**Toy hospital station: product brief**

**What and why**
- A play stand for children from three years, at home and in nurseries, with a worktop, dry sink and tap, a roof overhead and a low place for a doll patient.
- Comes with a doctor's kit: stethoscope, syringe, thermometer, reflex hammer, scissors, drip, medicines, plasters and a patient's chart.
- Dry indoor play, no electrics.

**Size and handling**
- Within 800 mm wide, 360 mm deep and 1000 mm high. Under 10 kg with the kit.
- Worktop 480 to 600 mm above the floor.
- Doll's place 250 to 350 mm above the floor, at least 240 x 240 mm.
- Sold flat, no piece longer than 600 mm. An adult builds it with a screwdriver and a hex key.

**Play**
- Stands free in the room; a second child can reach the kit from behind.
- The kit stays on view and doesn't slide off.
- The syringe moves at least 25 mm under 5 N, stops at both ends and stays where it is left.
- The sink lifts out for cleaning.

**Loads and safety**
- Worktop and doll's place: 100 N on any one spot, with no more than 2 mm of sag.
- A child will sit on the doll's place: 250 N.
- Any other surface for the kit carries 30 N.
- A child pulls down with 70 N on any fixed part within reach.
- Upright on a 10 degree slope, facing any way.
- EN 71-1: small parts stay fixed under a 90 N pull. The pack carries the under-three warning.
- No closed loop that could hold a child's neck.

**Making**
- 10,000 a year, in batches.
- We are a wooden toy maker. Panels of one product are all cut from one board thickness, so that they nest on the same sheets.
- The sink and tap will also go into our play kitchens.

# The design

**Two heights, two bays**

The worktop and the doll's place differ by about 230 mm in height. One long top would put the doll too high, and a 650 mm span would sag (650/400)³ = 4.3 times as much as a 400 mm one. So three upright sides make a 400 mm main bay and a 250 mm low bay. The worktop lies at 535 mm and the table at 305 mm.

The tall sides can't simply run up to carry the roof: at 881 mm they would break the 600 mm packing limit. They stop at 523 mm, and separate posts carry on.

**One board thickness, and what it costs in stiffness**

All the panels are 12 mm MDF, about 0.86 m² of it: 0.86 x 0.012 x 750 = 7.7 kg. Posts, sink, tap, kit and hardware bring the stand to about 9.0 kg. With 15 mm board, the panels alone add 1.9 kg and the stand passes 10 kg.

The table is comfortable at 12 mm. A 250 N sitter in the middle of the 250 mm span gives 15.6 Nm on a 272 x 12 mm section, or 2.4 MPa, and 2.6 MPa across the ointment's seat; MDF bears about 20 MPa. The worktop is weaker, because the sink takes a 169 mm square opening and leaves 40 mm of board in front. Bare, it would sag up to 4 mm there, twice what the brief allows. So two rails, 360 x 30 mm, are glued on edge under it, before and behind the sink and clear of its tilt.

MDF stays flat and routes cleanly. The sides and sloping shelves have bought maple-grain paper faces with painted edges; the tops, rails and medicine shelf are painted white.

**A frame without a back**

A back panel would stop sway, but it would also shut out the second child. The clamped ends of shelves, rails and tops do the work instead. Screws into MDF edges lose their hold when retightened, so 24 M4 x 35 bolts run into 8 mm barrel nuts set 15 mm behind the panel ends. The two bolts at each shelf end are 180 mm apart.

The table's right edge needs more than bolts. A tongue 5 mm long, about 120 mm wide, rests in a groove in the middle side. Even all 250 N on that edge presses it with only 250/(116 x 4) = 0.5 MPa.

**Shelves that keep their load**

Flat shelves under a worktop hide the kit, and without a back things fall out behind. These slope 15 degrees toward the child. Smooth pieces may slide at that angle, so a 45 mm rail stands 29 mm above each shelf. The long rails are bolted at their ends; the short one is glued to its shelf and dowelled into both sides.

**Posts, medicine shelf and roof**

A board roof spanning the rods would put 0.4 kg near the top. Polyester cloth on two 12 mm beech rods weighs far less.

The worst roof load is 70 N down on the front rod, close to one arm. The rod is 100 mm ahead of the post, so the joint below sees 7 Nm. The arm's two screws, 38 mm apart, take 7000/38 = 184 N each from that moment.

Each lower post passes through a mortise in the worktop and is screwed to the side. A dowel sits 61 mm below the middle of the worktop, so with no help from the screw, post and mortise meet with about 7000/61 = 115 N.

The medicine shelf is clamped between lower and upper posts, which saves brackets. A cam connector draws the three pieces together, and a 6 x 50 mm dowel on each side of its pin locates them and shares the bending. I estimate that this joint bears 9.5 Nm sideways, across the thin post; that is to be tested. Posts and arms are birch plywood, because screws and pins enter them close to their edges.

**A sink that comes out from under the tap**

The spout reaches about 33 mm over the sink's rim, so the sink can't lift straight out. It tilts instead, front up by 21 degrees. A tub with 6 degrees of draft and a 16 mm floor radius clears the opening. It hangs by a rim that overlaps the worktop by 10.5 mm, with 1 mm of play a side.

Sink and tap serve the play kitchens too, which justifies moulds: PP with a 2 mm wall for the sink, ABS for the tap. A 70 N pull on the spout's nozzle tips the tap about its foot and loads the two screws with 70 x (45.5 - 17.5)/17.5 = 112 N together. The knob turns endlessly, with a felt washer for drag.

**A kit made on the lathe and the router**

Moulding the kit would need a tool for nearly every piece. Round pieces are turned in beech, and most flat ones are routed from plywood. Glue faces stay free of paint.

- **Medicines:** lids, stoppers and pills are glued for good, each with a plug or peg. The ointment tube's cap is too.
- **Syringe:** a 12.7 mm felt washer drags in a 12.5 mm bore, to keep the plunger where it is left. Its piston meets the flange at one end, and its button does at the other, 30 mm later.
- **Scissors:** two blunt halves turn on a binding screw. A wave washer keeps them as set.
- **Stethoscope:** a rigid hoop would be a closed loop. Two moulded 5 mm nylon bows end in separate ear tips that spring apart. Glue won't hold nylon, so steel pins cross the bows.
- **Drip:** solid 4 mm cord stands for the tube. The bag slides off its peg.

**Bought parts**

Bolts, barrel nuts, cams, screws, washers, pins, dowels, felt, cord, elastic and the bandage roll are catalogue items.

**Order of assembly**

The factory builds the kit and tap, sews the awning, glues the rails to the shelves and under the worktop, the drip's peg into its arm and the long dowels into the lower posts. At home:

1. Bolt the long shelves between the tall sides.
2. Add the short shelf, the low side and the table.
3. Fit the tap to the worktop. Fix the lower posts, lower the worktop over them and bolt it down.
4. Build the awning frame. Set the medicine shelf and the frame on the long dowels, and lock the cams.
5. Tilt in the sink, hang the drip and set out the kit.

**Check against the brief**

The release waits for the changes and the open tests named here.

- **Overall size:** met, 702 x 324 x 881 mm within 800 x 360 x 1000 mm.
- **Longest piece:** met, 523 mm of 600 mm.
- **Mass:** met, about 9.0 kg by calculation, under 10 kg.
- **Worktop and table heights:** met, 535 and 305 mm, within 480 to 600 and 250 to 350 mm.
- **Doll's place:** missed until the ointment's and bandage's seats move off the table. It measures 270 x 272 mm, but behind those two only 161 mm of depth stays free, against 240 mm.
- **Home tools:** met; the bolts take a 2.5 mm hex key, the screws and cams a screwdriver.
- **Reach from behind, kit on view:** met; the back is open.
- **Kit doesn't slide off:** met on the sloping shelves, whose rails stand 29 mm above them. The worktop, table and medicine shelf are level but have no rail, so a knock could push pieces off. Met there by seats routed 3 mm deep for the syringe, ointment, bandage, jar and bottles. A hard knock can still tip a bottle out, so the medicine shelf needs a rail as well.
- **Sink lifts out:** met, by tilting.
- **Sag under 100 N, at most 2 mm:** met on the table, 100 x 250³/(48 x 3000 x 37,200) = 0.3 mm in the middle; at a free edge, even a quarter of the width alone would sag only 1.1 mm. Met on the worktop by calculation, thanks to its rails; without them I estimate up to 2.5 mm beside the sink and 4 mm in front of it. The 40 mm strip in front and its rail, alone across the bay, sag 100 x 400³/(48 x 3000 x 123,000) = 0.4 mm, and I estimate 0.5 mm more from the overhang ahead of the sides. Beside the sink, a 60 mm strip of board from rail to rail adds 100 x 207³/(48 x 3000 x 8640) = 0.7 mm to about half of that.
- **Sitter, 250 N:** strength met by calculation, 2.6 MPa of about 20 MPa; at a free edge, a quarter of the width alone would see 15,600/(68 x 24) = 9.6 MPa. Balance is met at the very back too: the sides' rear edges slope 20 mm back toward the floor and the feet's corners have a radius of only 8 mm, so the rear feet touch down under the table's rear edge. With upright edges and 40 mm corners the table would reach 50 mm behind their contact, and the stand would hold the sitter only up to 9.0 x 9.81 x 90/250 = 32 mm behind it.
- **Shelves, 30 N:** met by calculation. The narrow medicine shelf is the worst, at 2.4 MPa across a bottle's seat, where the board bears about 20 MPa.
- **Pull of 70 N:** to be tested, the post joints first.
- **Slope of 10 degrees:** met by calculation. The centre of gravity is about 330 mm up and 140 mm ahead of the rear feet's contact: atan(140/330) = 23 degrees.
- **Small parts at 90 N:** to be tested. The two tablet cards, 46 x 21 mm, fit the small-parts cylinder whole, so they rely on the under-three warning, which the brief puts on the pack; the pack isn't drawn yet. The chest piece's cord has the most heavily loaded glue, 90/(π x 4 x 8) = 0.9 MPa.
- **Syringe:** stroke and both stops met, 30 mm against 25 mm. Staying where it is left is to be tested. Force isn't shown yet: friction takes an estimated 3 N of the 5 N, without the air trapped in the blind bore or the tolerances of a felt only 0.2 mm oversize. It must be measured at both extremes, and the bore vented if the air stiffens it. With firm felt and high friction, a felt washer 3.2 mm thick could take the friction alone to 5.4 N, which misses; the 2.4 mm one keeps it to 5.4 x 2.4/3.2 = 4.1 N, which costs some hold.
- **No closed loop:** met in layout. The force that parts the ear tips, about 3 N, is to be tested.
- **Making:** one panel thickness, met. Nothing has been costed, and machine time for 10,000 a year is still to be worked out. So is whether the play kitchens' tops can take the sink's opening and the tap's screws.

The main weakness is tipping. A backward push of 9.0 x 9.81 x 140/870 = 14 N at the top rod starts it, and 9.0 x 9.81 x 167/817 = 18 N forward at the front rod does too. With upright rear edges and 40 mm corners on the feet, 9 N and 14 N would be enough. Standing free in the room rules out a wall strap. A leaning child easily pushes harder, so the feet must reach further back, for which the brief leaves 36 mm of depth; that alone raises the 14 N only to 9.0 x 9.81 x 176/870 = 18 N. A push test must show whether the roof, modelled at 881 mm, has to be lowered too.

Smaller trade-offs remain:

- The mortises' 0.3 mm of play a side can let the roof move by about 2 mm.
- The shelf ends have no locating dowels.
- The nuts in the long rails are partly covered by the shelves.
- Cord ends are glued without knots.
- The awning's side edges have no hem.
- Small routed pieces must be held on taped blanks.

design.py (build123d, millimetres) builds the pieces and their assembly, and ends with product, the parts list, where each made piece names the folder of its shop programs. Part 1 of 2:

FILE: design.py
"""Wooden toy hospital station: a flat-pack stand with sink, awning and side table, and its doctor's kit."""
from itertools import combinations
from math import asin, atan, atan2, cos, degrees, hypot, radians, sin, sqrt, tan

from build123d import *


X, Y, Z = Vector(1, 0, 0), Vector(0, 1, 0), Vector(0, 0, 1)
STANDING = (Align.CENTER, Align.CENTER, Align.MIN)
BOTH = (-1, 1)

# Boards, rounded edges and corners
T, PLY, THIN_PLY = 12, 6, 4
EDGE, SOFT_EDGE, CORNER, ROUTED_R = 1, 2, 3, 5
GLUE, CEMENT, SNUG, RUN, SLIP = 0.1, 0.2, 0.2, 0.5, 0.6  # play of the fits

# Screws as thread, head and length
BOLT, BOLT_HEAD_T, BOLT_SEAT = (4, 10, 35), 1.5, 2  # M4 furniture bolt with a flat head
POST_SCREW, ROD_SCREW, KNOB_SCREW = (4, 8, 25), (3.5, 7, 30), (3.5, 6.6, 13)
TAP_SCREW = (3.5, 6.6, 25)
WOOD_PILOT, PLASTIC_PILOT = 0.7, 0.77  # share of the thread
WASHER_BORE, WASHER_D, WASHER_T = 4.3, 9, 0.8  # ISO 7089
NUT_D, NUT_SET = 8, 15  # M4 barrel nut
NUT_L, NUT_TAIL, BOLT_BORE = 9, 3.5, 26
DOWEL_D, DOWEL_L, LONG_DOWEL_L, DOWEL_IN_RAIL, DOWEL_INSET = 6, 30, 50, 8, 55
CAM_D, CAM_REACH = 12, 34  # furniture cam connector
CAM_L, CAM_AXIS, PIN_D, PIN_THREAD, PIN_THREAD_L = 9.5, 6, 7, 5, 15
PIN_HEAD_D, PIN_HEAD_L, PIN_NECK_D, PIN_NECK_L, CAM_THROW = 6, 2.5, 3.5, 4.5, 0.5
FELT_D, FELT_BORE, FELT_T = 12.7, 7.9, 2.4  # felt washers give plunger and tap knob their drag

# Sides: x = 0 is the middle of the main bay, y = 0 the top of their rear edge
BAY, SIDE_BAY, DEPTH = 400, 250, 304
HEEL = 20  # the rear edge slopes back, so that the feet touch down under the table's rear edge
FOOT, FOOT_R, ARCH, ARCH_BLEND, REAR_R = 62, 8, 23, 60, 20
TALL_H, TALL_TOP, TALL_BULGE, TALL_R = 523, 230, 12, 35
LOW_H, LOW_TOP, LOW_BULGE, LOW_R = 293, 260, 10, 20
GRIP_AT, GRIP_L, GRIP_W = (-120, 486), 76, 15
SPARE_HOLE = Vector(0, -252, 80)  # an empty bolt hole in both sides of the side bay
MIDDLE_X = -BAY / 2 - T
LOW_X = MIDDLE_X - SIDE_BAY - T

# Worktop and table
OVERHANG = 8
TOP_REAR, TOP_D, TOP_R, TOP_BOLTS = 20, 275, 35, (-40, -188)
TABLE_REAR, TABLE_D, TABLE_R = 10, 272, 28
TABLE_BOLTS, TABLE_NUTS = (-36, -216), (-44, -208)
TONGUE_L, TONGUE_OUT, GROOVE_L, GROOVE_W = 120, 5, 146, 12.4  # the table rests in the middle side
TOP_W, TOP_Z = BAY + 2 * (T + OVERHANG), TALL_H + T
TOP_RAIL_L, TOP_RAIL_H, TOP_RAILS = 360, 30, (-22, -229)  # under the worktop, clear of posts, tap screws and sink
SEAT = 3  # routed into the level tops for the kit
TABLE_W, TABLE_Y, TABLE_Z = SIDE_BAY + T + OVERHANG, TABLE_REAR - TABLE_D / 2, LOW_H + T

# Sloping shelves, each placed by the middle of its rear top edge
SLOPE, SHELF_D, SHELF_PITCH = 15, 215, 180
RAIL_H, RAIL_LIP = 45, 29
RAIL_BOLT = 2  # above the shelf, whose edge keeps the nut in and leaves its slot free
RAIL_DOWEL = 18  # above the shelf: the short rail's end dowels take a pull on its lip
UPPER = Location((0, -17.5, 390.5), (SLOPE, 0, 0))
LOWER = Location((0, -40, 187.5), (SLOPE, 0, 0))
SHORT = Location((MIDDLE_X - SIDE_BAY / 2, -40, 158), (SLOPE, 0, 0))
SHELF_BOLTS = [(s * SHELF_PITCH - SHELF_D) / 2 for s in BOTH]

# Posts and medicine shelf
POST_T, POST_W, POST_EDGE, POST_R = 15, 35, 4, 14
POST_SCREW_Z, POST_TOP = 507, 881
POST_FOOT = 450  # the post passes through the worktop
POST_DOWEL_Z, POST_DOWEL_L, DOWEL_IN_SIDE = 468, 20, 9  # keeps it from turning on its screw
POST_X, POST_Y = (BAY - POST_T) / 2, -POST_W / 2
LEDGE_Z, LEDGE_D, LEDGE_R = 691, 70, 15
SPLICE_SET = 11  # a long dowel on each side of the cam pin runs through the shelf into both posts
SPLICE_DEEP = (LONG_DOWEL_L - T) / 2

# Awning
ROD_D, TOP_ROD_Z = 12, 870
ROD_SEAT = 5  # the rods' ends sit in the posts and arms
ARM_Z, ARM_REACH, ARM_W, EAR_SCREW = 817, 100, 21, 19
PEG_REACH, PEG_D, PEG_OUT, PEG_KNOB_D, PEG_KNOB_L = 45, 8, 27, 12, 6
AWNING_W, SAG_R = 360, 180
VALANCE, VALANCE_SLOPE, VALANCE_R = 46, 60, 15
CLOTH_T, SEAM, FOLD_R, EASE = 0.5, 10, 1, 1

# Sink and tap
WALL, RIB, DRAFT, LEAST_DRAFT, TUB_PLAY = 2, 1.5, 1, 0.6, 1
SINK_AT, RIM_W, RIM_R, RIM_H = (89, -130), 190, 30, 4
TUB_W, TUB_R, TUB_H = 167, 23, 60
TUB_FLOOR_R, TUB_DRAFT = 16, 6  # so round and sloped that it tilts in under the spout without wedging
TAP_AT, TAP_D, TAP_FOOT_D, TAP_FOOT_H = (124, -14), 29, 35, 8
COLUMN_H, COLLAR_H, NECK_D = 56, 12, 20
SPOUT_W, SPOUT_L, SPOUT_ROOT, SPOUT_TIP, SPOUT_FALL = 17, 54, 16, 9, 8
NOZZLE_D, NOZZLE_L = 14, 9
KNOB_Z, KNOB_H, KNOB_R, WELL_D, WELL_DEEP = 71, 23, 4, 10, 3
STEM_D, STEM_L, STEM_PLAY, KNOB_RIBS, FELT_SQUEEZE = 7, 13, 0.3, 6, 0.4
TAP_PITCH, BOSS_D, BOSS_H, NOZZLE_BORE = 14, 7, 13, 11
STEM_TOP = KNOB_Z + KNOB_H - WELL_DEEP - COLUMN_H
NECK_H = STEM_TOP - WALL - FELT_T + FELT_SQUEEZE
NECK_AT_RIM = NECK_D - 2 * (KNOB_Z - COLUMN_H - WALL) * tan(radians(DRAFT))

# Glued sockets of the accessories
SPIGOT_D, SPIGOT_L, SHORT_SOCKET, DEEP_SOCKET = 6, 8, 6, 12

# Drip
BAG_W, BAG_H, BAG_R, BAG_NECK_W, BAG_NECK_H = 64, 74, 8, 32, 16
BAG_EYE, BAG_EAR_R, BAG_SHOULDER = 15, 13, 2
BAG_OUT, BAG_TWIST = 19, 9
OUTLET_D, OUTLET_L, CORD_D = 9, 14, 4
REGULATOR_W, REGULATOR_H, REGULATOR_Z = 22, 38, 544
THROAT_D, THROAT_L, MOUTH_D, DRILL_POINT = 3.6, 7, 6, 118  # the regulator squeezes the cord by a tenth
AGLET_D, AGLET_L = 3, 14  # the cord's stiff tip leads it through the throat
PAD_D, PAD_T, PAD_Z = 30, 10, 358
BAG_DROP = BAG_H + BAG_NECK_H - BAG_SHOULDER
BAG_HANG = sqrt(((BAG_EYE - PEG_D + GLUE) / 2) ** 2 - (T / 2 * tan(radians(BAG_TWIST))) ** 2)
OUTLET_Z, CORD_END_Z = ARM_Z - BAG_HANG - BAG_DROP, PAD_Z + PAD_D / 2 - DEEP_SOCKET

# Medicines
BOTTLE_XS, BOTTLE_D, BOTTLE_H, BOTTLE_R = (-98, -44), 35, 59, 6
JAR_X, JAR_H, LID_H, STOPPER_D, STOPPER_H = -149, 46, 10, 17, 14
PLUG_D, PLUG_L = 12, 11  # lid, stoppers and cap are glued on for good
TUBE_AT, TUBE_D, TUBE_H, CAP_H = (-326, -180), 30, 72, 23
TUBE_SLOPE_H, TUBE_CRIMP = 65, 4
ROLL_AT, ROLL_D, ROLL_H, CORE_D, CORE_BORE = (-413, -178), 53, 26, 38, 35
ROW_X, ROW_Y, ROW_PITCH = -126, -128, 38  # plasters and pill cards on the lower shelf
PLASTER_W, PLASTER_L, CARD_W = 22, 68, 21
CAPSULE_D, CAPSULE_L, CAPSULE_PITCH, CAPSULE_CARD_L = 12.7, 28, 31, 70  # half an inch thick
TABLET_D, TABLET_H, TABLET_PITCH, TABLET_CARD_L = 14, 5, 21, 46
PILL_SEAT, TABLET_PEG_D = 2, 10  # every pill has a peg through its card

# Syringe
SYRINGE_AT, SYRINGE_TURN, STROKE = (-147, -134), -15, 30
BARREL_D, BARREL_L, FLANGE_D, FLANGE_T = 20, 76, 34, 8
PLUNGER_D, BUTTON_D, BUTTON_T, NEEDLE_D, NEEDLE_L = 8, 21, 10, 7, 23
BARREL_BORE, BARREL_DEEP, PISTON_L = 12.5, 53, 18

# Scissors
SCISSORS_AT, HUB_D, SHANK_W = (-74, -91), 24, 13
BLADE_L, BLADE_GAP, BLADE_BULGE = 72, 2, 4
RING_D, RING_BORE, RING_REACH = 32, 16, 55
PIVOT_HEAD, PIVOT_DOME = 10, 2.5  # M4 binding screw
PIVOT_D, PIVOT_L, PIVOT_THREAD, PIVOT_SCREW_L, PIVOT_HEAD_T = 5, 10, 4, 6, 1.2
WAVE_BORE, WAVE_D, WAVE_FREE, WAVE_GAP = 5.3, 10, 1.1, 0.7  # a wave washer presses the halves together
PIVOT_SEAT = PLY - (PIVOT_L - WAVE_GAP) / 2

# Reflex hammer and thermometer
HAMMER_AT, HANDLE_D, HANDLE_L = (-32, -54), 11, 112
HEAD_T, HEAD_W, HEAD_BACK, HEAD_POINT, HEAD_BULGE = 18, 38, 14, 32, 4
THERMOMETER_AT, THERMOMETER_W, TIP_D, TIP_L = (-133, -145), 26, 8, 11
NOSE_W, NOSE_L, NOSE_BLEND = 12, 35, 120
THERMOMETER_L, TAIL_R = 115, 12

# Stethoscope
YOKE_AT, YOKE_D, YOKE_H = (112, -167), 40, 14
BOW_D, BOW_SPLAY, BOW_R = 5, 15, 82
BOW_PIN_D, BOW_PIN_L = 2, 10  # ISO 8740 grooved pins, sunk from below, lock the bows in yoke and ear tips
BOW_TOP_R, BOW_TURN, BOW_END = 36, 102, 33
EAR_TIP_L, EAR_TIP_R = 9, 4
CHEST_AT, CHEST_TURN, CHEST_D, CHEST_T = (3, -70), 30, 27, 7
CHEST_BOSS_D, CHEST_BOSS_H = 14, 9
CORD_BENDS = ((-25, -40), (-92, 15))  # from the yoke's middle
CHEST_CORD_Z = CHEST_T + CHEST_BOSS_H / 2
ROOT_PIN, BOW_PIN_DEEP = (YOKE_D - DEEP_SOCKET) / 2, (YOKE_H + BOW_PIN_L) / 2

# Clipboard
CLIPBOARD_AT, BOARD_W, BOARD_L, BOARD_R = (-7, -10), 114, 170, 8
CHART_W, CHART_L, CHART_T = 102, 145, 2
CLIP_W, CLIP_L, ELASTIC_PITCH, ELASTIC_D, ELASTIC_HOLE = 86, 35, 30, 2, 3
KNOT_D, KNOT_HOLE, KNOT_POCKET, ELASTIC_FREE = 5, 7, 10, 60  # the loop is tied a quarter shorter than it lies
FULCRUM_Y, TROUGH_D = 9, 6.35  # the bar rocks on a dowel in quarter-inch troughs, like a clothes peg
TROUGH_L, TROUGH_DEEP = LONG_DOWEL_L - 2 * RUN, (DOWEL_D - GLUE - CHART_T) / 2

# Use
CHILD, SITTER, TUG = 70, 250, 90  # newtons: a child's full pull, its weight, and the EN 71-1 pull on small parts
IN_USE = 60  # lift of an instrument
CLIP_LIFT, CHART_OUT = 15, 30  # the clip bar's tail meets the board
SINK_TILT = 21  # the sink slides in under the spout with its front raised, and then drops
OPENING = 138.4  # a scissor blade meets the other ring
HELD_UP, HELD_ASIDE = 48, 40  # the stethoscope, where its bows are free
SPREAD = 35  # of each bow, for a head 130 wide

# Axes of bolts, screws and dowels in the sides
TOP_JOINTS = [Vector(0, y, TALL_H) for y in TOP_BOLTS]
LOW_JOINTS = [Vector(0, y, LOW_H) for y in TABLE_BOLTS]
TABLE_JOINTS = [Vector(0, y, LOW_H + T / 2) for y in TABLE_NUTS]
LONG_JOINTS = [(shelf * Pos(0, y, -T / 2)).position for shelf in (UPPER, LOWER) for y in SHELF_BOLTS]
RAIL_JOINTS = [(shelf * Pos(0, -SHELF_D - T / 2, RAIL_BOLT)).position for shelf in (UPPER, LOWER)]
SHORT_JOINTS = [(SHORT * Pos(0, y, -T / 2)).position for y in SHELF_BOLTS]
SHORT_RAIL_JOINT = (SHORT * Pos(0, -SHELF_D - T / 2, RAIL_DOWEL)).position
SUNK_JOINTS = [p for p in LONG_JOINTS + RAIL_JOINTS if p.Z < LOW_H]  # the heads inside the side bay are sunk
POST_JOINT, POST_DOWEL = Vector(0, POST_Y, POST_SCREW_Z), Vector(0, POST_Y, POST_DOWEL_Z)

# The cloth's middle line from its seam on: flat, then radius and angle of each fold
WRAP_R = (ROD_D + CLOTH_T) / 2
ROD_SPAN, ROD_FALL = hypot(ARM_REACH, TOP_ROD_Z - ARM_Z), degrees(atan2(TOP_ROD_Z - ARM_Z, ARM_REACH))
SAG = degrees(asin(ROD_SPAN / 2 / hypot(SAG_R + WRAP_R, EASE)) - atan2(EASE, SAG_R + WRAP_R))
DRAPE, RISE = VALANCE_SLOPE - ROD_FALL + SAG, WRAP_R - CLOTH_T - FOLD_R - GLUE
SEAM_START = Vector(WRAP_R + FOLD_R + SEAM, -RISE - FOLD_R)
AWNING_FOLDS = [(SEAM, FOLD_R, -90), (RISE, WRAP_R, 270), (EASE, SAG_R, -2 * SAG), (EASE, WRAP_R, DRAPE)]
SLEEVE_FOLDS = [(SEAM, FOLD_R, -90), (RISE, WRAP_R, 180 - DRAPE), (RISE, FOLD_R, -90)]


# ---- Features

def board(thickness, edge=EDGE):
    """Extrudes the sketch and rounds the edges of both faces."""
    extrude(amount=thickness)
    fillet(edges().filter_by(Plane.XY), edge)


def billet(d, length, top=EDGE, bottom=EDGE):
    """A round body on z = 0 with rounded ends."""
    Cylinder(d / 2, length, align=STANDING)
    for end, radius in ((-1, top), (0, bottom)):
        if radius:
            fillet(edges().filter_by(Plane.XY).sort_by(Axis.Z)[end], radius)


def spigot(d, length, lead=RUN):
    """A pin under z = 0 with a chamfered end."""
    with Locations((0, 0, -length)):
        Cylinder(d / 2, length, align=STANDING)
    chamfer(edges().sort_by(Axis.Z)[0], lead)


def bore(points, way, d, depth):
    with Locations([Plane(p, z_dir=way) for p in points]):
        Cylinder(d / 2, depth, align=STANDING, mode=Mode.SUBTRACT)


def countersink(points, way, screw):
    with Locations([Plane(p, z_dir=-way) for p in points]):
        CounterSinkHole((screw[0] + RUN) / 2, screw[1] / 2, counter_sink_angle=90)


def plug():
    spigot(PLUG_D - GLUE, PLUG_L)


def funnel(point, way, d, mouth, depth, angle=90):
    """A hole whose coned mouth leads felt or cord in."""
    with Locations(Plane(point, z_dir=-way)):
        CounterSinkHole(d / 2, mouth / 2, depth, counter_sink_angle=angle)


def nut_seats(points, way, face):
    """Bolt holes in a board's edge, crossed by holes for barrel nuts from the face at z = 0 or T."""
    bore([(x, y, T / 2) for x, y in points], way, BOLT[0] + RUN, BOLT_BORE)
    bore([Vector(x, y, face) + way * NUT_SET for x, y in points], -Z if face else Z, NUT_D, T / 2 + NUT_TAIL)


def bolt_holes(points):
    """Through a board, from its face at z = 0."""
    bore(points, Z, BOLT[0] + RUN, T)


def drafted(d, z0, z1, mode=Mode.ADD, draft=DRAFT):
    """A tapered round, d across at z0, that narrows toward z1; a negative draft widens it."""
    with Locations(Plane((0, 0, z0), z_dir=Z * (z1 - z0))):
        Cone(d / 2, d / 2 - abs(z1 - z0) * tan(radians(draft)), abs(z1 - z0), align=STANDING, mode=mode)


def blend_roots(z, *diameters):
    """Rounds the inside corners where moulded rounds meet a floor at z."""
    circles = edges().filter_by(GeomType.CIRCLE).filter_by_position(Axis.Z, z - GLUE, z + GLUE)
    fillet([e for e in circles if any(abs(2 * e.radius - d) < 1.5 for d in diameters)], WALL / 4)


def pilot(screw, share=WOOD_PILOT):
    return round(screw[0] * share, 1)


def on_side(joints, face):
    return [(p.Y, p.Z, face) for p in joints]


# ---- Stand

def side_blank(height, top, bulge, shoulder, grip):
    with BuildPart() as side:
        with BuildSketch():
            with BuildLine():
                Polyline((-top, height), (0, height), (HEEL, 0), (-FOOT, 0))
                SagittaArc((FOOT - DEPTH, 0), (-FOOT, 0), ARCH)
                Line((FOOT - DEPTH, 0), (-DEPTH, 0))
                SagittaArc((-DEPTH, 0), (-top, height), bulge)
            make_face()
            fillet(vertices().group_by(Axis.Y)[0].sort_by(Axis.X)[1:3], ARCH_BLEND)
            floor = vertices().group_by(Axis.Y)[0].sort_by(Axis.X)
            fillet([floor[0], floor[-1]], FOOT_R)
            for corner, radius in ((0, shoulder), (-1, REAR_R)):
                fillet(vertices().group_by(Axis.Y)[-1].sort_by(Axis.X)[corner], radius)
            if grip:
                with Locations(GRIP_AT):
                    SlotOverall(GRIP_L, GRIP_W, mode=Mode.SUBTRACT)
        board(T)
    return side.part


def tall_side(outside):
    with BuildPart() as side:
        add(side_blank(TALL_H, TALL_TOP, TALL_BULGE, TALL_R, grip=True))
        inward = -Z if outside else Z
        bolt_holes(on_side(LONG_JOINTS + RAIL_JOINTS, 0))
        countersink(on_side([POST_JOINT], outside), inward, POST_SCREW)
        bore(on_side([POST_DOWEL], T - outside), -inward, DOWEL_D, DOWEL_IN_SIDE)
        nut_seats([(y, TALL_H) for y in TOP_BOLTS], -Y, T - outside)
    return side.part


def make_right_side():
    return tall_side(outside=T)


def make_middle_side():
    with BuildPart() as side:
        add(tall_side(outside=0))
        bolt_holes(on_side([*TABLE_JOINTS, *SHORT_JOINTS, SPARE_HOLE], 0))
        bore(on_side(SUNK_JOINTS, 0), Z, BOLT[1] + RUN, BOLT_SEAT)
        bore(on_side([SHORT_RAIL_JOINT], 0), Z, DOWEL_D, DOWEL_IN_SIDE)
        with BuildSketch(), Locations((TABLE_Y, LOW_H + GROOVE_W / 2)):
            RectangleRounded(GROOVE_L, GROOVE_W, ROUTED_R)
        extrude(amount=TONGUE_OUT + RUN, mode=Mode.SUBTRACT)
    return side.part


def make_low_side():
    with BuildPart() as side:
        add(side_blank(LOW_H, LOW_TOP, LOW_BULGE, LOW_R, grip=False))
        bolt_holes(on_side([*SHORT_JOINTS, SPARE_HOLE], 0))
        bore(on_side([SPARE_HOLE], 0), Z, BOLT[1] + RUN, BOLT_SEAT)
        bore(on_side([SHORT_RAIL_JOINT], T), -Z, DOWEL_D, DOWEL_IN_SIDE)
        nut_seats([(y, LOW_H) for y in TABLE_BOLTS], -Y, T)
    return side.part


def make_worktop():
    with BuildPart() as top:
        with BuildSketch():
            with Locations((0, TOP_REAR - TOP_D / 2)):
                RectangleRounded(TOP_W, TOP_D, TOP_R)
            with Locations(SINK_AT):
                RectangleRounded(TUB_W + 2 * TUB_PLAY, TUB_W + 2 * TUB_PLAY, TUB_R + TUB_PLAY, mode=Mode.SUBTRACT)
        board(T)
        with BuildSketch(), Locations([(s * POST_X, POST_Y) for s in BOTH]):  # mortises for the posts
            RectangleRounded(POST_T + SLIP, POST_W + SLIP, POST_EDGE + SLIP / 2)
        extrude(amount=T, mode=Mode.SUBTRACT)
        bolt_holes([(s * (BAY + T) / 2, y, 0) for s in BOTH for y in TOP_BOLTS])
        bore([Vector(TAP_AT) + X * s * TAP_PITCH / 2 for s in BOTH], Z, TAP_SCREW[0] + RUN, T)
        with BuildSketch(Plane((*SYRINGE_AT, T), x_dir=X.rotate(Axis.Z, SYRINGE_TURN), z_dir=Z)):  # the syringe's seat
            with Locations(((BARREL_L - FLANGE_T) / 2, 0)):
                RectangleRounded(BARREL_L + FLANGE_T + 2 * RUN, BARREL_D + 2 * RUN, ROUTED_R)
        extrude(amount=-SEAT, mode=Mode.SUBTRACT)
    return top.part

def make_worktop_rail():
    """y = 0 is the edge glued under the worktop."""
    with BuildPart() as strip:
        with BuildSketch():
            Rectangle(TOP_RAIL_L, TOP_RAIL_H, align=(Align.CENTER, Align.MAX))
            fillet(vertices().group_by(Axis.Y)[0], ROUTED_R)
        extrude(amount=T)
        fillet(edges().filter_by(Plane.XY) - edges().group_by(Axis.Y)[-1], EDGE)
    return strip.part


def make_table_top():
    with BuildPart() as top:
        with BuildSketch():
            with Locations((-TABLE_W / 2, TABLE_Y)):
                RectangleRounded(TABLE_W, TABLE_D, TABLE_R)
            with Locations((TONGUE_OUT / 2, TABLE_Y)):
                Trapezoid(TONGUE_L + 2 * TONGUE_OUT, TONGUE_OUT, 45, rotation=-90)
            fillet(vertices().sort_by_distance((0, TABLE_Y))[:4], ROUTED_R)
        board(T)
        bolt_holes([(-SIDE_BAY - T / 2, y, 0) for y in TABLE_BOLTS])
        nut_seats([(0, y) for y in TABLE_NUTS], -X, T)
        for (x, y), d in ((TUBE_AT, TUBE_D), (ROLL_AT, ROLL_D)):
            bore([(x - MIDDLE_X, y, T)], -Z, d + 2 * RUN, SEAT)
    return top.part


def shelf(width, nut_face):
    with BuildPart() as panel:
        with BuildSketch(), Locations((0, -SHELF_D / 2)):
            Rectangle(width, SHELF_D)
        extrude(amount=T)
        fillet(edges().filter_by(Axis.X).group_by(Axis.Y)[-1], EDGE)
        for s in BOTH:
            nut_seats([(s * width / 2, y) for y in SHELF_BOLTS], X * -s, nut_face)
            bore([(s * (width / 2 - DOWEL_INSET), -SHELF_D, T / 2)], Y, DOWEL_D, DOWEL_L - DOWEL_IN_RAIL + 1)
    return panel.part


def make_long_shelf():
    return shelf(BAY, nut_face=0)


def make_short_shelf():
    return shelf(SIDE_BAY, nut_face=T)


def rail(width):
    """y = 0 is level with the shelf's top, and z = 0 lies against its edge."""
    with BuildPart() as strip:
        with BuildSketch(), Locations((0, RAIL_LIP - RAIL_H / 2)):
            RectangleRounded(width, RAIL_H, CORNER)
        board(T, SOFT_EDGE)
        bore([(s * (width / 2 - DOWEL_INSET), -T / 2, 0) for s in BOTH], Z, DOWEL_D, DOWEL_IN_RAIL)
    return strip.part

def make_long_rail():
    with BuildPart() as strip:
        add(rail(BAY))
        for s in BOTH:
            nut_seats([(s * BAY / 2, RAIL_BOLT)], X * -s, 0)
    return strip.part


def make_short_rail():
    with BuildPart() as strip:
        add(rail(SIDE_BAY))
        for s in BOTH:
            bore([(s * SIDE_BAY / 2, RAIL_DOWEL, T / 2)], X * -s, DOWEL_D, DOWEL_L - DOWEL_IN_SIDE + 1)
    return strip.part


def make_lower_post():
    """y = 0 is its top; the face at z = 0 lies against the side."""
    with BuildPart() as post:
        with BuildSketch():
            Rectangle(POST_W, LEDGE_Z - POST_FOOT, align=(Align.CENTER, Align.MAX))
        extrude(amount=POST_T)
        fillet(edges().filter_by(Axis.Y), POST_EDGE)
        bore([(0, T - CAM_REACH, POST_T)], -Z, CAM_D, POST_T / 2 - CAM_AXIS + CAM_L + RUN)
        bore([(0, 0, POST_T / 2)], -Y, PIN_D + RUN, CAM_REACH - T)
        bore([(s * SPLICE_SET, 0, POST_T / 2) for s in BOTH], -Y, DOWEL_D, SPLICE_DEEP)
        bore([(0, POST_SCREW_Z - LEDGE_Z, 0)], Z, pilot(POST_SCREW), POST_T)
        bore([(0, POST_DOWEL_Z - LEDGE_Z, 0)], Z, DOWEL_D, POST_DOWEL_L - DOWEL_IN_SIDE + 1)
    return post.part


def make_upper_post():
    foot = LEDGE_Z + T
    with BuildPart() as post:
        with BuildSketch():
            Rectangle(POST_W, POST_TOP - foot, align=(Align.CENTER, Align.MIN))
            fillet(vertices().group_by(Axis.Y)[-1], POST_R)
        extrude(amount=POST_T)
        fillet(edges().filter_by(Plane.XY) - edges().group_by(Axis.Y)[0], POST_EDGE)
        bore([(0, 0, POST_T / 2)], Y, pilot([PIN_THREAD]), PIN_THREAD_L + 2)
        bore([(s * SPLICE_SET, 0, POST_T / 2) for s in BOTH], Y, DOWEL_D, SPLICE_DEEP + 1)
        bore([(0, TOP_ROD_Z - foot, POST_T)], -Z, ROD_D + SNUG, ROD_SEAT)
        bore([(0, ARM_Z - foot + s * EAR_SCREW, 0) for s in BOTH], Z, pilot(POST_SCREW), POST_T)
        countersink([(0, TOP_ROD_Z - foot, 0)], Z, ROD_SCREW)  # its screw is driven home, not left proud
    return post.part


def make_medicine_shelf():
    with BuildPart() as ledge:
        with BuildSketch():
            RectangleRounded(TOP_W, LEDGE_D, LEDGE_R)
        board(T)
        bore([(s * POST_X, 0, 0) for s in BOTH], Z, PIN_D + RUN, T)
        bore([(x, 0, T) for x in (JAR_X, *BOTTLE_XS)], -Z, BOTTLE_D + 2 * RUN, SEAT)
        with GridLocations(2 * POST_X, 2 * SPLICE_SET, 2, 2):
            Hole((DOWEL_D + SNUG) / 2)
    return ledge.part


# ---- Awning

def make_awning_arm():
    with BuildPart() as arm:
        with BuildSketch():
            SlotCenterToCenter(2 * EAR_SCREW, ARM_W, rotation=90)  # lower ear
            SlotCenterPoint(((ARM_REACH + ROUTED_R) / 2, 0), (ARM_REACH, 0), ARM_W)
            fillet(vertices().sort_by_distance((ARM_W / 2, 0))[:2], ROUTED_R)
        board(T, SOFT_EDGE)
        countersink([(0, s * EAR_SCREW, T) for s in BOTH], -Z, POST_SCREW)
        countersink([(ARM_REACH, 0, T)], -Z, ROD_SCREW)
        bore([X * ARM_REACH], Z, ROD_D + SNUG, ROD_SEAT)
    return arm.part


def make_drip_arm():
    with BuildPart() as arm:
        add(make_awning_arm())
        bore([(PEG_REACH, 0, T)], -Z, PEG_D, T)
    return arm.part


def rod(span):
    length = span + 2 * ROD_SEAT
    with BuildPart() as dowel:
        Cylinder(ROD_D / 2, length)
        for s in BOTH:
            bore([Z * s * length / 2], Z * -s, pilot(ROD_SCREW), ROD_SCREW[2] - T + ROD_SEAT + 1)
    return dowel.part


def make_top_rod():
    return rod(BAY - 2 * POST_T)


def make_front_rod():
    return rod(BAY)


def cloth(folds, last):
    """A strip of polyester, folded round a rod on the z axis. The first seam lies along x."""
    at, way = SEAM_START, -X
    with BuildPart() as strip:
        with BuildSketch(Plane(at, x_dir=Z, z_dir=way)):
            Rectangle(AWNING_W, CLOTH_T)
        with BuildLine():
            for flat, radius, angle in folds:
                fold = JernArc(Line(at, at + way * flat) @ 1, way, radius, angle)
                at, way = fold @ 1, fold % 1
            Line(at, at + way * last)
        sweep()
    return strip.part


def make_awning():
    with BuildPart() as awning:
        add(cloth(AWNING_FOLDS, VALANCE))
        fillet(faces().sort_by(Axis.X)[-1].edges().filter_by(Plane.XY), VALANCE_R)
    return awning.part


def make_awning_sleeve():
    return cloth(SLEEVE_FOLDS, SEAM)


def make_drip_peg():
    with BuildPart() as peg:
        billet(PEG_KNOB_D, PEG_KNOB_L, top=CORNER)
        spigot(PEG_D - GLUE, T + PEG_OUT)
    return peg.part


# ---- Sink and tap

def tub(inset, top):
    grown = top * tan(radians(TUB_DRAFT)) - inset
    with BuildPart() as bowl:
        with BuildSketch(Plane.XY.offset(top)):
            RectangleRounded(TUB_W + 2 * grown, TUB_W + 2 * grown, TUB_R + grown)
        extrude(amount=inset - TUB_H - top, taper=TUB_DRAFT)
        fillet(edges().group_by(Axis.Z)[0], TUB_FLOOR_R - inset)
    return bowl.part


def make_sink():
    with BuildPart() as sink:
        with BuildSketch():
            RectangleRounded(RIM_W, RIM_W, RIM_R)
        extrude(amount=RIM_H, taper=TUB_DRAFT)
        with BuildSketch():
            RectangleRounded(RIM_W - 2 * WALL, RIM_W - 2 * WALL, RIM_R - WALL)
        extrude(amount=RIM_H - WALL, taper=TUB_DRAFT, mode=Mode.SUBTRACT)
        add(tub(0, RIM_H))
        add(tub(WALL, RIM_H), mode=Mode.SUBTRACT)
        fillet(faces().filter_by(Plane.XY).sort_by(Axis.Z)[-2].edges(), CORNER - WALL)
        fillet(edges().group_by(Axis.Z)[-1], CORNER)
    return sink.part


def make_tap_column():
    with BuildPart() as column:
        drafted(TAP_FOOT_D, 0, TAP_FOOT_H)
        fillet(edges().sort_by(Axis.Z)[-1], WALL)
        drafted(TAP_D + 2 * RUN, TAP_FOOT_H, COLUMN_H, draft=LEAST_DRAFT)
        drafted(TAP_FOOT_D - 2 * WALL, 0, TAP_FOOT_H - WALL, Mode.SUBTRACT)
        drafted(TAP_D - 2 * WALL, COLUMN_H, TAP_FOOT_H, Mode.SUBTRACT, LEAST_DRAFT)
        with GridLocations(TAP_PITCH, 0, 2, 1):
            drafted(BOSS_D, TAP_FOOT_H - WALL, 0)
            drafted(BOSS_D, TAP_FOOT_H, BOSS_H)
            for end in (0, BOSS_H):
                drafted(pilot(TAP_SCREW, PLASTIC_PILOT), TAP_FOOT_H - WALL / 2, end, Mode.SUBTRACT, -LEAST_DRAFT)
        blend_roots(TAP_FOOT_H, TAP_D - 2 * WALL, BOSS_D)
        blend_roots(TAP_FOOT_H - WALL, TAP_FOOT_D - 2 * WALL, BOSS_D)
        with BuildSketch(Plane.XY.offset(COLUMN_H)):  # notch for the spout
            Rectangle(SPOUT_W + CEMENT, TAP_D, align=(Align.CENTER, Align.MAX))
        extrude(amount=-SPOUT_ROOT, taper=DRAFT, mode=Mode.SUBTRACT)
    return column.part


def spout(inset, start, end):
    """The spout's body, or the room in it, from y = -start to y = -end."""
    with BuildPart() as arm:
        with BuildSketch(), Locations((0, -(start + end) / 2)):
            RectangleRounded(SPOUT_W - 2 * inset, end - start, CORNER - inset)
        extrude(amount=-2 * SPOUT_ROOT, taper=-DRAFT if inset else DRAFT)
        with BuildSketch(Plane.YZ):
            Polygon((0, -inset), (-TAP_D / 2, -inset), (-SPOUT_L, -SPOUT_FALL - inset),
                    (-SPOUT_L, -SPOUT_FALL - SPOUT_TIP - inset), (-TAP_D / 2, -SPOUT_ROOT - inset),
                    (0, -SPOUT_ROOT - inset), align=None)
        extrude(amount=SPOUT_W, both=True, mode=Mode.INTERSECT)
    return arm.part


def make_tap_spout():
    """Collar, neck, the knob's stem and the spout in one; z = 0 sits on the column, and a sleeve enters it."""
    nozzle, mouth = SPOUT_L - SPOUT_W / 2, -SPOUT_FALL - SPOUT_TIP - NOZZLE_L
    with BuildPart() as room:  # the spout is open underneath
        add(spout(WALL, TAP_D / 2 - WALL, nozzle))
        with Locations((0, -nozzle)):
            drafted(NOZZLE_D + 2 * RUN, 0, mouth, Mode.SUBTRACT)
            drafted(NOZZLE_BORE, mouth, 0)
        with BuildSketch(), Locations((0, -nozzle)):  # a rib keeps fingers out of the nozzle
            Rectangle(NOZZLE_BORE + WALL, RIB)
        extrude(amount=mouth, taper=LEAST_DRAFT, mode=Mode.SUBTRACT)
        split(bisect_by=Plane((0, -TAP_D / 2, -WALL), z_dir=(0, SPOUT_FALL, TAP_D / 2 - SPOUT_L)))
    with BuildPart() as head:
        drafted(TAP_D, 0, COLLAR_H)
        drafted(TAP_D - 2 * WALL, COLLAR_H, WALL, Mode.SUBTRACT)
        drafted(NECK_D, WALL, NECK_H)
        drafted(TAP_D - 2 * WALL - CEMENT, 0, -SPOUT_ROOT, draft=LEAST_DRAFT)
        add(spout(0, 0, SPOUT_L))
        with Locations((0, -nozzle)):
            drafted(NOZZLE_D, -SPOUT_FALL - WALL, mouth)
        add(room.part, mode=Mode.SUBTRACT)
        drafted(TAP_D - 4 * WALL, -SPOUT_ROOT, 0, Mode.SUBTRACT)
        drafted(NECK_D - 2 * WALL, 0, NECK_H - WALL, Mode.SUBTRACT)
        drafted(STEM_D, NECK_H, STEM_TOP, draft=LEAST_DRAFT)
        drafted(STEM_D + RUN, NECK_H - WALL, STEM_TOP - STEM_L)
        drafted(pilot(KNOB_SCREW, PLASTIC_PILOT), STEM_TOP, STEM_TOP - STEM_L, Mode.SUBTRACT, -LEAST_DRAFT)
        blend_roots(WALL, TAP_D - 2 * WALL, NECK_D)
        blend_roots(NECK_H - WALL, NECK_D - 2 * WALL, STEM_D)
    return head.part


def make_tap_knob():
    """It turns on the stem; felt under its hub presses it up against the screw's washer."""
    roof, floor = KNOB_H - WALL, KNOB_H - WELL_DEEP
    with BuildPart() as knob:
        drafted(TAP_D, 0, KNOB_H)
        fillet(edges().sort_by(Axis.Z)[-1], KNOB_R)
        drafted(TAP_D - 2 * WALL, 0, roof, Mode.SUBTRACT)
        fillet(edges(Select.LAST).sort_by(Axis.Z)[-1], KNOB_R - WALL)
        with BuildSketch(Plane.XY.offset(roof)), PolarLocations(0, KNOB_RIBS):  # ribs ride on the neck
            Rectangle(TAP_D / 2 - RIB, RIB, align=(Align.MIN, Align.CENTER))
        extrude(amount=-roof, taper=LEAST_DRAFT)
        drafted(NECK_AT_RIM + STEM_PLAY, 0, roof, Mode.SUBTRACT)
        drafted(WELL_D + 2 * WALL, roof, floor - WALL)
        drafted(WELL_D, KNOB_H, floor, Mode.SUBTRACT)
        drafted(STEM_D + STEM_PLAY, floor, floor - WALL, Mode.SUBTRACT, -DRAFT)
    return knob.part


# ---- Drip

def make_drip_bag():
    with BuildPart() as bag:
        with BuildSketch():
            with Locations((0, BAG_SHOULDER - BAG_H / 2)):
                RectangleRounded(BAG_W, BAG_H, BAG_R)
            with Locations((0, BAG_SHOULDER - BAG_H)):
                RectangleRounded(BAG_NECK_W, 2 * BAG_NECK_H, BAG_R)
            Circle(BAG_EAR_R)
            for y in (BAG_SHOULDER, BAG_SHOULDER - BAG_H):
                fillet(vertices().sort_by_distance((0, y))[:2], ROUTED_R)
        board(T)
        Hole(BAG_EYE / 2)
        bore([(0, -BAG_DROP, T / 2)], Y, PEG_D, SPIGOT_L)
    return bag.part


def make_drip_outlet():
    with BuildPart() as outlet:
        billet(OUTLET_D, OUTLET_L, bottom=0)
        spigot(PEG_D - GLUE, SPIGOT_L)
        Hole((CORD_D + GLUE) / 2)
    return outlet.part


def make_drip_regulator():
    with BuildPart() as block:
        with BuildSketch():
            RectangleRounded(REGULATOR_W, REGULATOR_H, ROUTED_R)
        board(T, SOFT_EDGE)
        funnel((0, REGULATOR_H / 2, T / 2), -Y, CORD_D + RUN, MOUTH_D, REGULATOR_H - THROAT_L)
        funnel((0, THROAT_L - REGULATOR_H / 2, T / 2), -Y, THROAT_D, CORD_D + RUN, THROAT_L, DRILL_POINT)
        funnel((0, -REGULATOR_H / 2, T / 2), Y, THROAT_D, MOUTH_D, THROAT_L)
    return block.part


def make_drip_pad():
    with BuildPart() as pad:
        billet(PAD_D, PAD_T)
        bore([(0, PAD_D / 2, PAD_T / 2)], -Y, CORD_D + GLUE, DEEP_SOCKET + AGLET_L)
    return pad.part


# ---- Medicines

def make_jar():
    with BuildPart() as jar:
        billet(BOTTLE_D, JAR_H, bottom=CORNER)
        bore([Z * JAR_H], -Z, PLUG_D, DEEP_SOCKET)
    return jar.part


def make_jar_lid():
    with BuildPart() as lid:
        billet(BOTTLE_D, LID_H, bottom=0)
        plug()
    return lid.part


def make_bottle():
    with BuildPart() as bottle:
        billet(BOTTLE_D, BOTTLE_H, BOTTLE_R, CORNER)
        bore([Z * BOTTLE_H], -Z, PLUG_D, DEEP_SOCKET)
    return bottle.part


def make_stopper():
    with BuildPart() as stopper:
        billet(STOPPER_D, STOPPER_H, bottom=0)
        plug()
    return stopper.part


def make_ointment_tube():
    with BuildPart() as tube:
        billet(TUBE_D, TUBE_H, top=0)
        with BuildSketch(Plane.YZ):
            Polygon((TUBE_D / 2, TUBE_H - TUBE_SLOPE_H), (TUBE_D, TUBE_H), (TUBE_CRIMP / 2, TUBE_H), align=None)
            mirror(about=Plane.YZ)
        extrude(amount=TUBE_D, both=True, mode=Mode.SUBTRACT)
        plug()
    return tube.part


def make_tube_cap():
    with BuildPart() as cap:
        billet(TUBE_D, CAP_H)
        bore([Z * CAP_H], -Z, PLUG_D, DEEP_SOCKET)
    return cap.part


def make_plaster():
    with BuildPart() as plaster:
        with BuildSketch():
            RectangleRounded(PLASTER_W, PLASTER_L, CORNER)
        board(PLY)
    return plaster.part


def capsule(d, straight=CAPSULE_L - CAPSULE_D):
    with BuildPart() as pill:
        with BuildSketch(Plane.XZ):
            SlotCenterToCenter(straight, d, rotation=90)
            split(bisect_by=Plane.YZ)
        revolve()
    return pill.part


def make_capsule():
    with BuildPart() as pill:
        add(capsule(CAPSULE_D - GLUE))
        bore([Y * -CAPSULE_D / 2], Y, SPIGOT_D, SHORT_SOCKET)
    return pill.part


def make_capsule_peg():
    with BuildPart() as peg:
        Cylinder((SPIGOT_D - GLUE) / 2, THIN_PLY - PILL_SEAT + SHORT_SOCKET - RUN, align=STANDING)
    return peg.part


def make_capsule_card():
    with BuildPart() as card:
        with BuildSketch():
            RectangleRounded(CARD_W, CAPSULE_CARD_L, CORNER)
        extrude(amount=THIN_PLY)
        with Locations([(0, s * CAPSULE_PITCH / 2, THIN_PLY - PILL_SEAT + CAPSULE_D / 2) for s in BOTH]):
            add(capsule(CAPSULE_D), rotation=(90, 0, 0), mode=Mode.SUBTRACT)
            Hole(SPIGOT_D / 2)
    return card.part


def make_tablet():
    with BuildPart() as pill:
        billet(TABLET_D, TABLET_H, bottom=0)
        spigot(TABLET_PEG_D - GLUE, THIN_PLY - SNUG)
    return pill.part


def make_tablet_card():
    with BuildPart() as card:
        with BuildSketch():
            RectangleRounded(CARD_W, TABLET_CARD_L, CORNER)
        extrude(amount=THIN_PLY)
        bore([(0, s * TABLET_PITCH / 2, THIN_PLY) for s in BOTH], -Z, TABLET_PEG_D, THIN_PLY)
    return card.part


# ---- Instruments

def make_syringe_barrel():
    with BuildPart() as barrel:
        billet(BARREL_D - GLUE, BARREL_L, bottom=0)
        funnel((0, 0, 0), Z, BARREL_BORE, BARREL_BORE + 2 * EDGE, BARREL_DEEP)
        bore([Z * BARREL_L], -Z, NEEDLE_D, DEEP_SOCKET)
    return barrel.part


def make_syringe_flange():
    with BuildPart() as flange:
        billet(FLANGE_D, FLANGE_T)
        bore([Z * FLANGE_T], -Z, BARREL_D, FLANGE_T / 2)
        Hole((PLUNGER_D + RUN) / 2)
    return flange.part


def make_syringe_plunger():
    with BuildPart() as plunger:
        billet(BARREL_BORE - RUN, PISTON_L, top=RUN, bottom=0)
        billet(FELT_BORE - GLUE, PISTON_L + FELT_T, top=RUN, bottom=0)
        spigot(PLUNGER_D - GLUE, FLANGE_T / 2 + STROKE + SHORT_SOCKET)
    return plunger.part


def make_syringe_button():
    with BuildPart() as button:
        billet(BUTTON_D, BUTTON_T)
        bore([Z * BUTTON_T], -Z, PLUNGER_D, SHORT_SOCKET)
    return button.part


def make_syringe_needle():
    with BuildPart() as needle:
        billet(NEEDLE_D - GLUE, DEEP_SOCKET + NEEDLE_L, top=SOFT_EDGE, bottom=0)
    return needle.part

def make_scissor_half():
    """Blunt on purpose. The pivot is the origin, and the face at z = 0 rides on the other half."""
    eye = Vector(-RING_D / 2, -RING_REACH)
    with BuildPart() as half:
        with BuildSketch():
            with BuildLine():
                Polyline((BLADE_GAP, BLADE_L), (0, 0), (HUB_D / 2, 0))
                SagittaArc((BLADE_GAP, BLADE_L), (HUB_D / 2, 0), BLADE_BULGE)
            make_face()
            fillet(vertices().sort_by(Axis.Y)[-1], SOFT_EDGE)
            Circle(HUB_D / 2)
            SlotCenterPoint(eye / 2, eye, SHANK_W)
            with Locations(eye):
                Circle(RING_D / 2)
            offset(amount=ROUTED_R)
            offset(amount=-ROUTED_R)
        board(PLY)
        bore([eye], Z, RING_BORE, PLY)
        bore([Z * PLY], -Z, PIVOT_HEAD + RUN, PIVOT_SEAT)
        Hole((PIVOT_D + SNUG) / 2)
    return half.part


def make_scissor_ring():
    """Doubles a handle, so that the two handles meet."""
    return ring(RING_D, RING_BORE, PLY, EDGE)


def make_hammer_head():
    with BuildPart() as head:
        with BuildSketch():
            with BuildLine():
                flanks = Polyline((-HEAD_BACK, HEAD_W / 2), (HEAD_POINT, 0), (-HEAD_BACK, -HEAD_W / 2))
                SagittaArc(flanks @ 1, flanks @ 0, HEAD_BULGE)
            make_face()
            fillet(vertices(), CORNER)
        board(HEAD_T)
        bore([Z * HEAD_T / 2], -Y, HANDLE_D, HEAD_W)
    return head.part


def make_hammer_handle():
    with BuildPart() as handle:
        billet(HANDLE_D - GLUE, HANDLE_L, bottom=0)
    return handle.part


def make_thermometer():
    with BuildPart() as body:
        with BuildSketch():
            Polygon((0, 0), (NOSE_W / 2, 0), (THERMOMETER_W / 2, NOSE_L), (THERMOMETER_W / 2, THERMOMETER_L),
                    (0, THERMOMETER_L), align=None)
            mirror(about=Plane.YZ)
            for row, radius in ((2, TAIL_R), (1, NOSE_BLEND), (0, SOFT_EDGE)):
                fillet(vertices().group_by(Axis.Y)[row], radius)
        board(T)
        bore([Z * T / 2], Y, SPIGOT_D, SPIGOT_L)
    return body.part


def make_thermometer_tip():
    with BuildPart() as tip:
        billet(TIP_D, TIP_L, top=CORNER, bottom=0)
        spigot(SPIGOT_D - GLUE, SPIGOT_L)
    return tip.part

def bow_line():
    """From the floor of the yoke's socket, which lies along x, to the ear tip."""
    with BuildLine() as line:
        root = Line(X * (YOKE_D / 2 - DEEP_SOCKET), X * YOKE_D / 2)
        flank = JernArc(root @ 1, X, BOW_R, 90 - BOW_SPLAY)
        crown = JernArc(flank @ 1, flank % 1, BOW_TOP_R, BOW_TURN)
        Line(crown @ 1, crown @ 1 + (crown % 1) * BOW_END)
    return line.wire()


def bow_pins():
    """Where the pins cross a bow: halfway down the yoke's socket and the ear tip's."""
    line = bow_line()
    return [X * ROOT_PIN, line @ 1 - (line % 1) * SHORT_SOCKET / 2]


def make_stethoscope_bow():
    line = bow_line()
    with BuildPart() as bow:
        with BuildSketch(Plane(line @ 0, x_dir=Z, z_dir=line % 0)):
            Circle(BOW_D / 2)
        sweep(path=line)
        with Locations(bow_pins()):
            Hole(BOW_PIN_D / 2)
    return bow.part


def make_stethoscope_yoke():
    with BuildPart() as yoke:
        billet(YOKE_D, YOKE_H)
        for angle, d in ((BOW_SPLAY, BOW_D), (180 - BOW_SPLAY, BOW_D), (-90, CORD_D)):
            way = X.rotate(Axis.Z, angle)
            bore([way * YOKE_D / 2 + Z * YOKE_H / 2], -way, d + GLUE, DEEP_SOCKET)
        bore([X.rotate(Axis.Z, angle) * ROOT_PIN for angle in (BOW_SPLAY, 180 - BOW_SPLAY)], Z, BOW_PIN_D, BOW_PIN_DEEP)
    return yoke.part


def make_ear_tip():
    with BuildPart() as tip:
        billet(YOKE_H, EAR_TIP_L, top=EAR_TIP_R)
        bore([Z * EAR_TIP_L], -Z, BOW_D + GLUE, SHORT_SOCKET)
        bore([(0, -YOKE_H / 2, EAR_TIP_L - SHORT_SOCKET / 2)], Y, BOW_PIN_D, BOW_PIN_DEEP)
    return tip.part


def make_chest_piece():
    with BuildPart() as chest:
        billet(CHEST_D, CHEST_T)
        billet(CHEST_BOSS_D, CHEST_T + CHEST_BOSS_H, top=SOFT_EDGE, bottom=0)
        bore([(0, -CHEST_BOSS_D / 2, CHEST_CORD_Z)], Y, CORD_D + GLUE, SPIGOT_L)
    return chest.part


def trough(z):
    with Locations((0, FULCRUM_Y, z)):
        add(capsule(TROUGH_D, TROUGH_L), rotation=(0, 90, 0), mode=Mode.SUBTRACT)


def make_clipboard():
    """The origin lies between the elastic's holes."""
    with BuildPart() as back:
        with BuildSketch(), Locations((0, (CLIP_L - BOARD_L) / 2)):
            RectangleRounded(BOARD_W, BOARD_L, BOARD_R)
        board(PLY)
        with BuildSketch():
            SlotCenterToCenter(ELASTIC_PITCH, KNOT_POCKET)
        extrude(amount=PLY / 2, mode=Mode.SUBTRACT)
        Hole(KNOT_HOLE / 2)
        trough(PLY - TROUGH_DEEP + TROUGH_D / 2)
        bore([X * s * ELASTIC_PITCH / 2 for s in BOTH], Z, ELASTIC_HOLE, PLY)
    return back.part


def make_clip_bar():
    with BuildPart() as bar:
        with BuildSketch():
            RectangleRounded(CLIP_W, CLIP_L, CORNER)
        board(PLY)
        trough(TROUGH_DEEP - TROUGH_D / 2)
        bore([X * s * ELASTIC_PITCH / 2 for s in BOTH], Z, ELASTIC_HOLE, PLY)
    return bar.part


def make_chart():
    """A plain card: it ends before the elastic, and only the bar's jaw holds it."""
    with BuildPart() as chart:
        with BuildSketch():
            RectangleRounded(CHART_W, CHART_L, ROUTED_R)
        extrude(amount=CHART_T)
    return chart.part


# ---- Bought parts

def cross_recess(z, span):
    with Locations([Location((0, 0, z), angle) for angle in (0, 90)]):
        Box(span, span / 5, span * 0.8, mode=Mode.SUBTRACT)


def make_bolt():
    d, head, length = BOLT
    with BuildPart() as bolt:
        billet(head, BOLT_HEAD_T, bottom=0)
        spigot(d, length)
        with BuildSketch(Plane.XY.offset(BOLT_HEAD_T)):
            RegularPolygon(2.5 / 2, 6, major_radius=False)
        extrude(amount=-1.8, mode=Mode.SUBTRACT)
    return bolt.part


def make_wood_screw(size):
    d, head, length = size
    with BuildPart() as screw:
        with BuildSketch(Plane.XZ):
            Polygon((0, 0), (0, -length), (0.15, -length), (d / 2, 1.2 * d - length), (d / 2, (d - head) / 2),
                    (head / 2, 0), align=None)
        revolve()
        cross_recess(0, d)
    return screw.part


def make_tapping_screw(size):
    d, head, length = size
    with BuildPart() as screw:
        billet(head, 0.83 * d, bottom=0)
        spigot(d, length, lead=0.4 * d)
        cross_recess(0.83 * d, d)
    return screw.part


def ring(outside, inside, height, edge=0):
    with BuildPart() as hoop:
        billet(outside, height, edge, edge)
        Hole(inside / 2)
    return hoop.part


def make_dowel(length):
    with BuildPart() as dowel:
        Cylinder((DOWEL_D - GLUE) / 2, length, align=STANDING)
        chamfer(edges().filter_by(Plane.XY), RUN)
    return dowel.part


def make_bow_pin():
    with BuildPart() as pin:
        Cylinder(BOW_PIN_D / 2, BOW_PIN_L)
        chamfer(edges().filter_by(Plane.XY), BOW_PIN_D / 10)
    return pin.part


def make_drip_cord():
    with BuildPart() as cord:
        Cylinder(CORD_D / 2, OUTLET_Z - CORD_END_Z, align=STANDING)
        chamfer(edges().sort_by(Axis.Z)[0], (CORD_D - AGLET_D) / 2)
        spigot(AGLET_D, AGLET_L)
    return cord.part


def make_barrel_nut():
    """The M4 thread runs along z, and the slot faces +x."""
    with BuildPart() as nut:
        with Locations(Plane.YZ.offset(-NUT_TAIL)):
            Cylinder((NUT_D - GLUE) / 2, NUT_L, align=STANDING)
        Hole(BOLT[0] / 2)
        with Locations(X * (NUT_L - NUT_TAIL)):
            Box(2, 1, NUT_D, mode=Mode.SUBTRACT)
    return nut.part


def make_cam():
    """Locked, with the pin along y: its gate went over the pin's neck, and half a turn drew the head in."""
    slot = PIN_NECK_D + SNUG
    grip = sqrt(PIN_HEAD_D ** 2 - slot ** 2) / 2
    with BuildPart() as cam:
        spigot(CAM_D - GLUE, CAM_L)
        bore([(0, -CAM_THROW, -CAM_L)], Z, 2 * hypot(grip, PIN_HEAD_L + CAM_THROW), CAM_L - CAM_AXIS + (PIN_HEAD_D + SNUG) / 2)
        with Locations(((CAM_D - PIN_HEAD_D) / 2, 0, -CAM_AXIS)):
            Box(CAM_D, CAM_D, slot, mode=Mode.SUBTRACT)
        with Locations(Z * -CAM_AXIS):
            Box(slot, CAM_D, CAM_L, align=(Align.CENTER, Align.MAX, Align.MAX), mode=Mode.SUBTRACT)
        cross_recess(0, CAM_D / 2)
    return cam.part


def make_cam_pin():
    with BuildPart() as pin:
        Cylinder(PIN_THREAD / 2, PIN_THREAD_L, align=STANDING)
        spigot(PIN_D, CAM_REACH - PIN_HEAD_L - PIN_NECK_L)
        with Locations(Z * -CAM_REACH):
            Cylinder(PIN_NECK_D / 2, CAM_REACH, align=STANDING)
            Cylinder(PIN_HEAD_D / 2, PIN_HEAD_L, align=STANDING)
        cross_recess(-CAM_REACH, PIN_NECK_D)
    return pin.part


def make_pivot_post():
    with BuildPart() as post:
        billet(PIVOT_HEAD, PIVOT_HEAD_T, bottom=0)
        spigot(PIVOT_D, PIVOT_L)
        bore([Z * -PIVOT_L], Z, PIVOT_THREAD, PIVOT_SCREW_L + 2)
    return post.part


def make_pivot_screw():
    with BuildPart() as screw:
        billet(PIVOT_HEAD, PIVOT_DOME, top=SOFT_EDGE, bottom=0)
        spigot(PIVOT_THREAD, PIVOT_SCREW_L)
        cross_recess(PIVOT_DOME, PIVOT_THREAD)
    return screw.part


def make_elastic():
    """A loop stretched through board and bar, with its knot sunk in the board's middle hole."""
    high = PLY / 2 + CHART_T + PLY
    with BuildPart() as loop:
        with BuildSketch(Plane.XZ, mode=Mode.PRIVATE) as run, Locations((0, (PLY + high) / 2)):
            RectangleRounded(ELASTIC_PITCH, high + ELASTIC_D, ELASTIC_HOLE / 2)
        with BuildSketch(Plane.XY.offset(PLY)), Locations((ELASTIC_PITCH / 2, 0)):
            Circle(ELASTIC_D / 2)
        sweep(path=run.sketch.wire())
        with Locations(Z * PLY / 2):
            Sphere(KNOT_D / 2)
    return loop.part


# ---- Assembly

def joints(points, x, head, mouth):
    """Bolted joints at x: z points to the bolt's head, x to the mouth of the nut's hole."""
    return [Plane((x, p.Y, p.Z), x_dir=mouth, z_dir=head) for p in points]


def upright(x, y, z, facing):
    """A board on edge: its y points up, and its z to the right (1) or left (-1)."""
    return Plane((x, y, z), x_dir=Y * facing, z_dir=X * facing).location


def each(piece, places):
    return [place * piece for place in places]


def copies(name, *numbers):
    return [f"{name}-{n}" for n in numbers]


def put(names, way=None, travel=60):
    names = [names] if isinstance(names, str) else names
    return {"put": names, "from": way, "travel": travel} if way else {"put": names}


def made(folder, material, finish):
    return {"folder": folder, "material": material, "finish": finish}


def thread(male, d, pitch, z0, z1):
    return [{"male": male, "d": d, "pitch": pitch, "from": [0, 0, z0], "to": [0, 0, z1]}]


if __name__ == "__main__":
    UP, BACK = Plane(UPPER).z_dir, Plane(UPPER).y_dir
    FLIP = Rot(0, 180, 0)
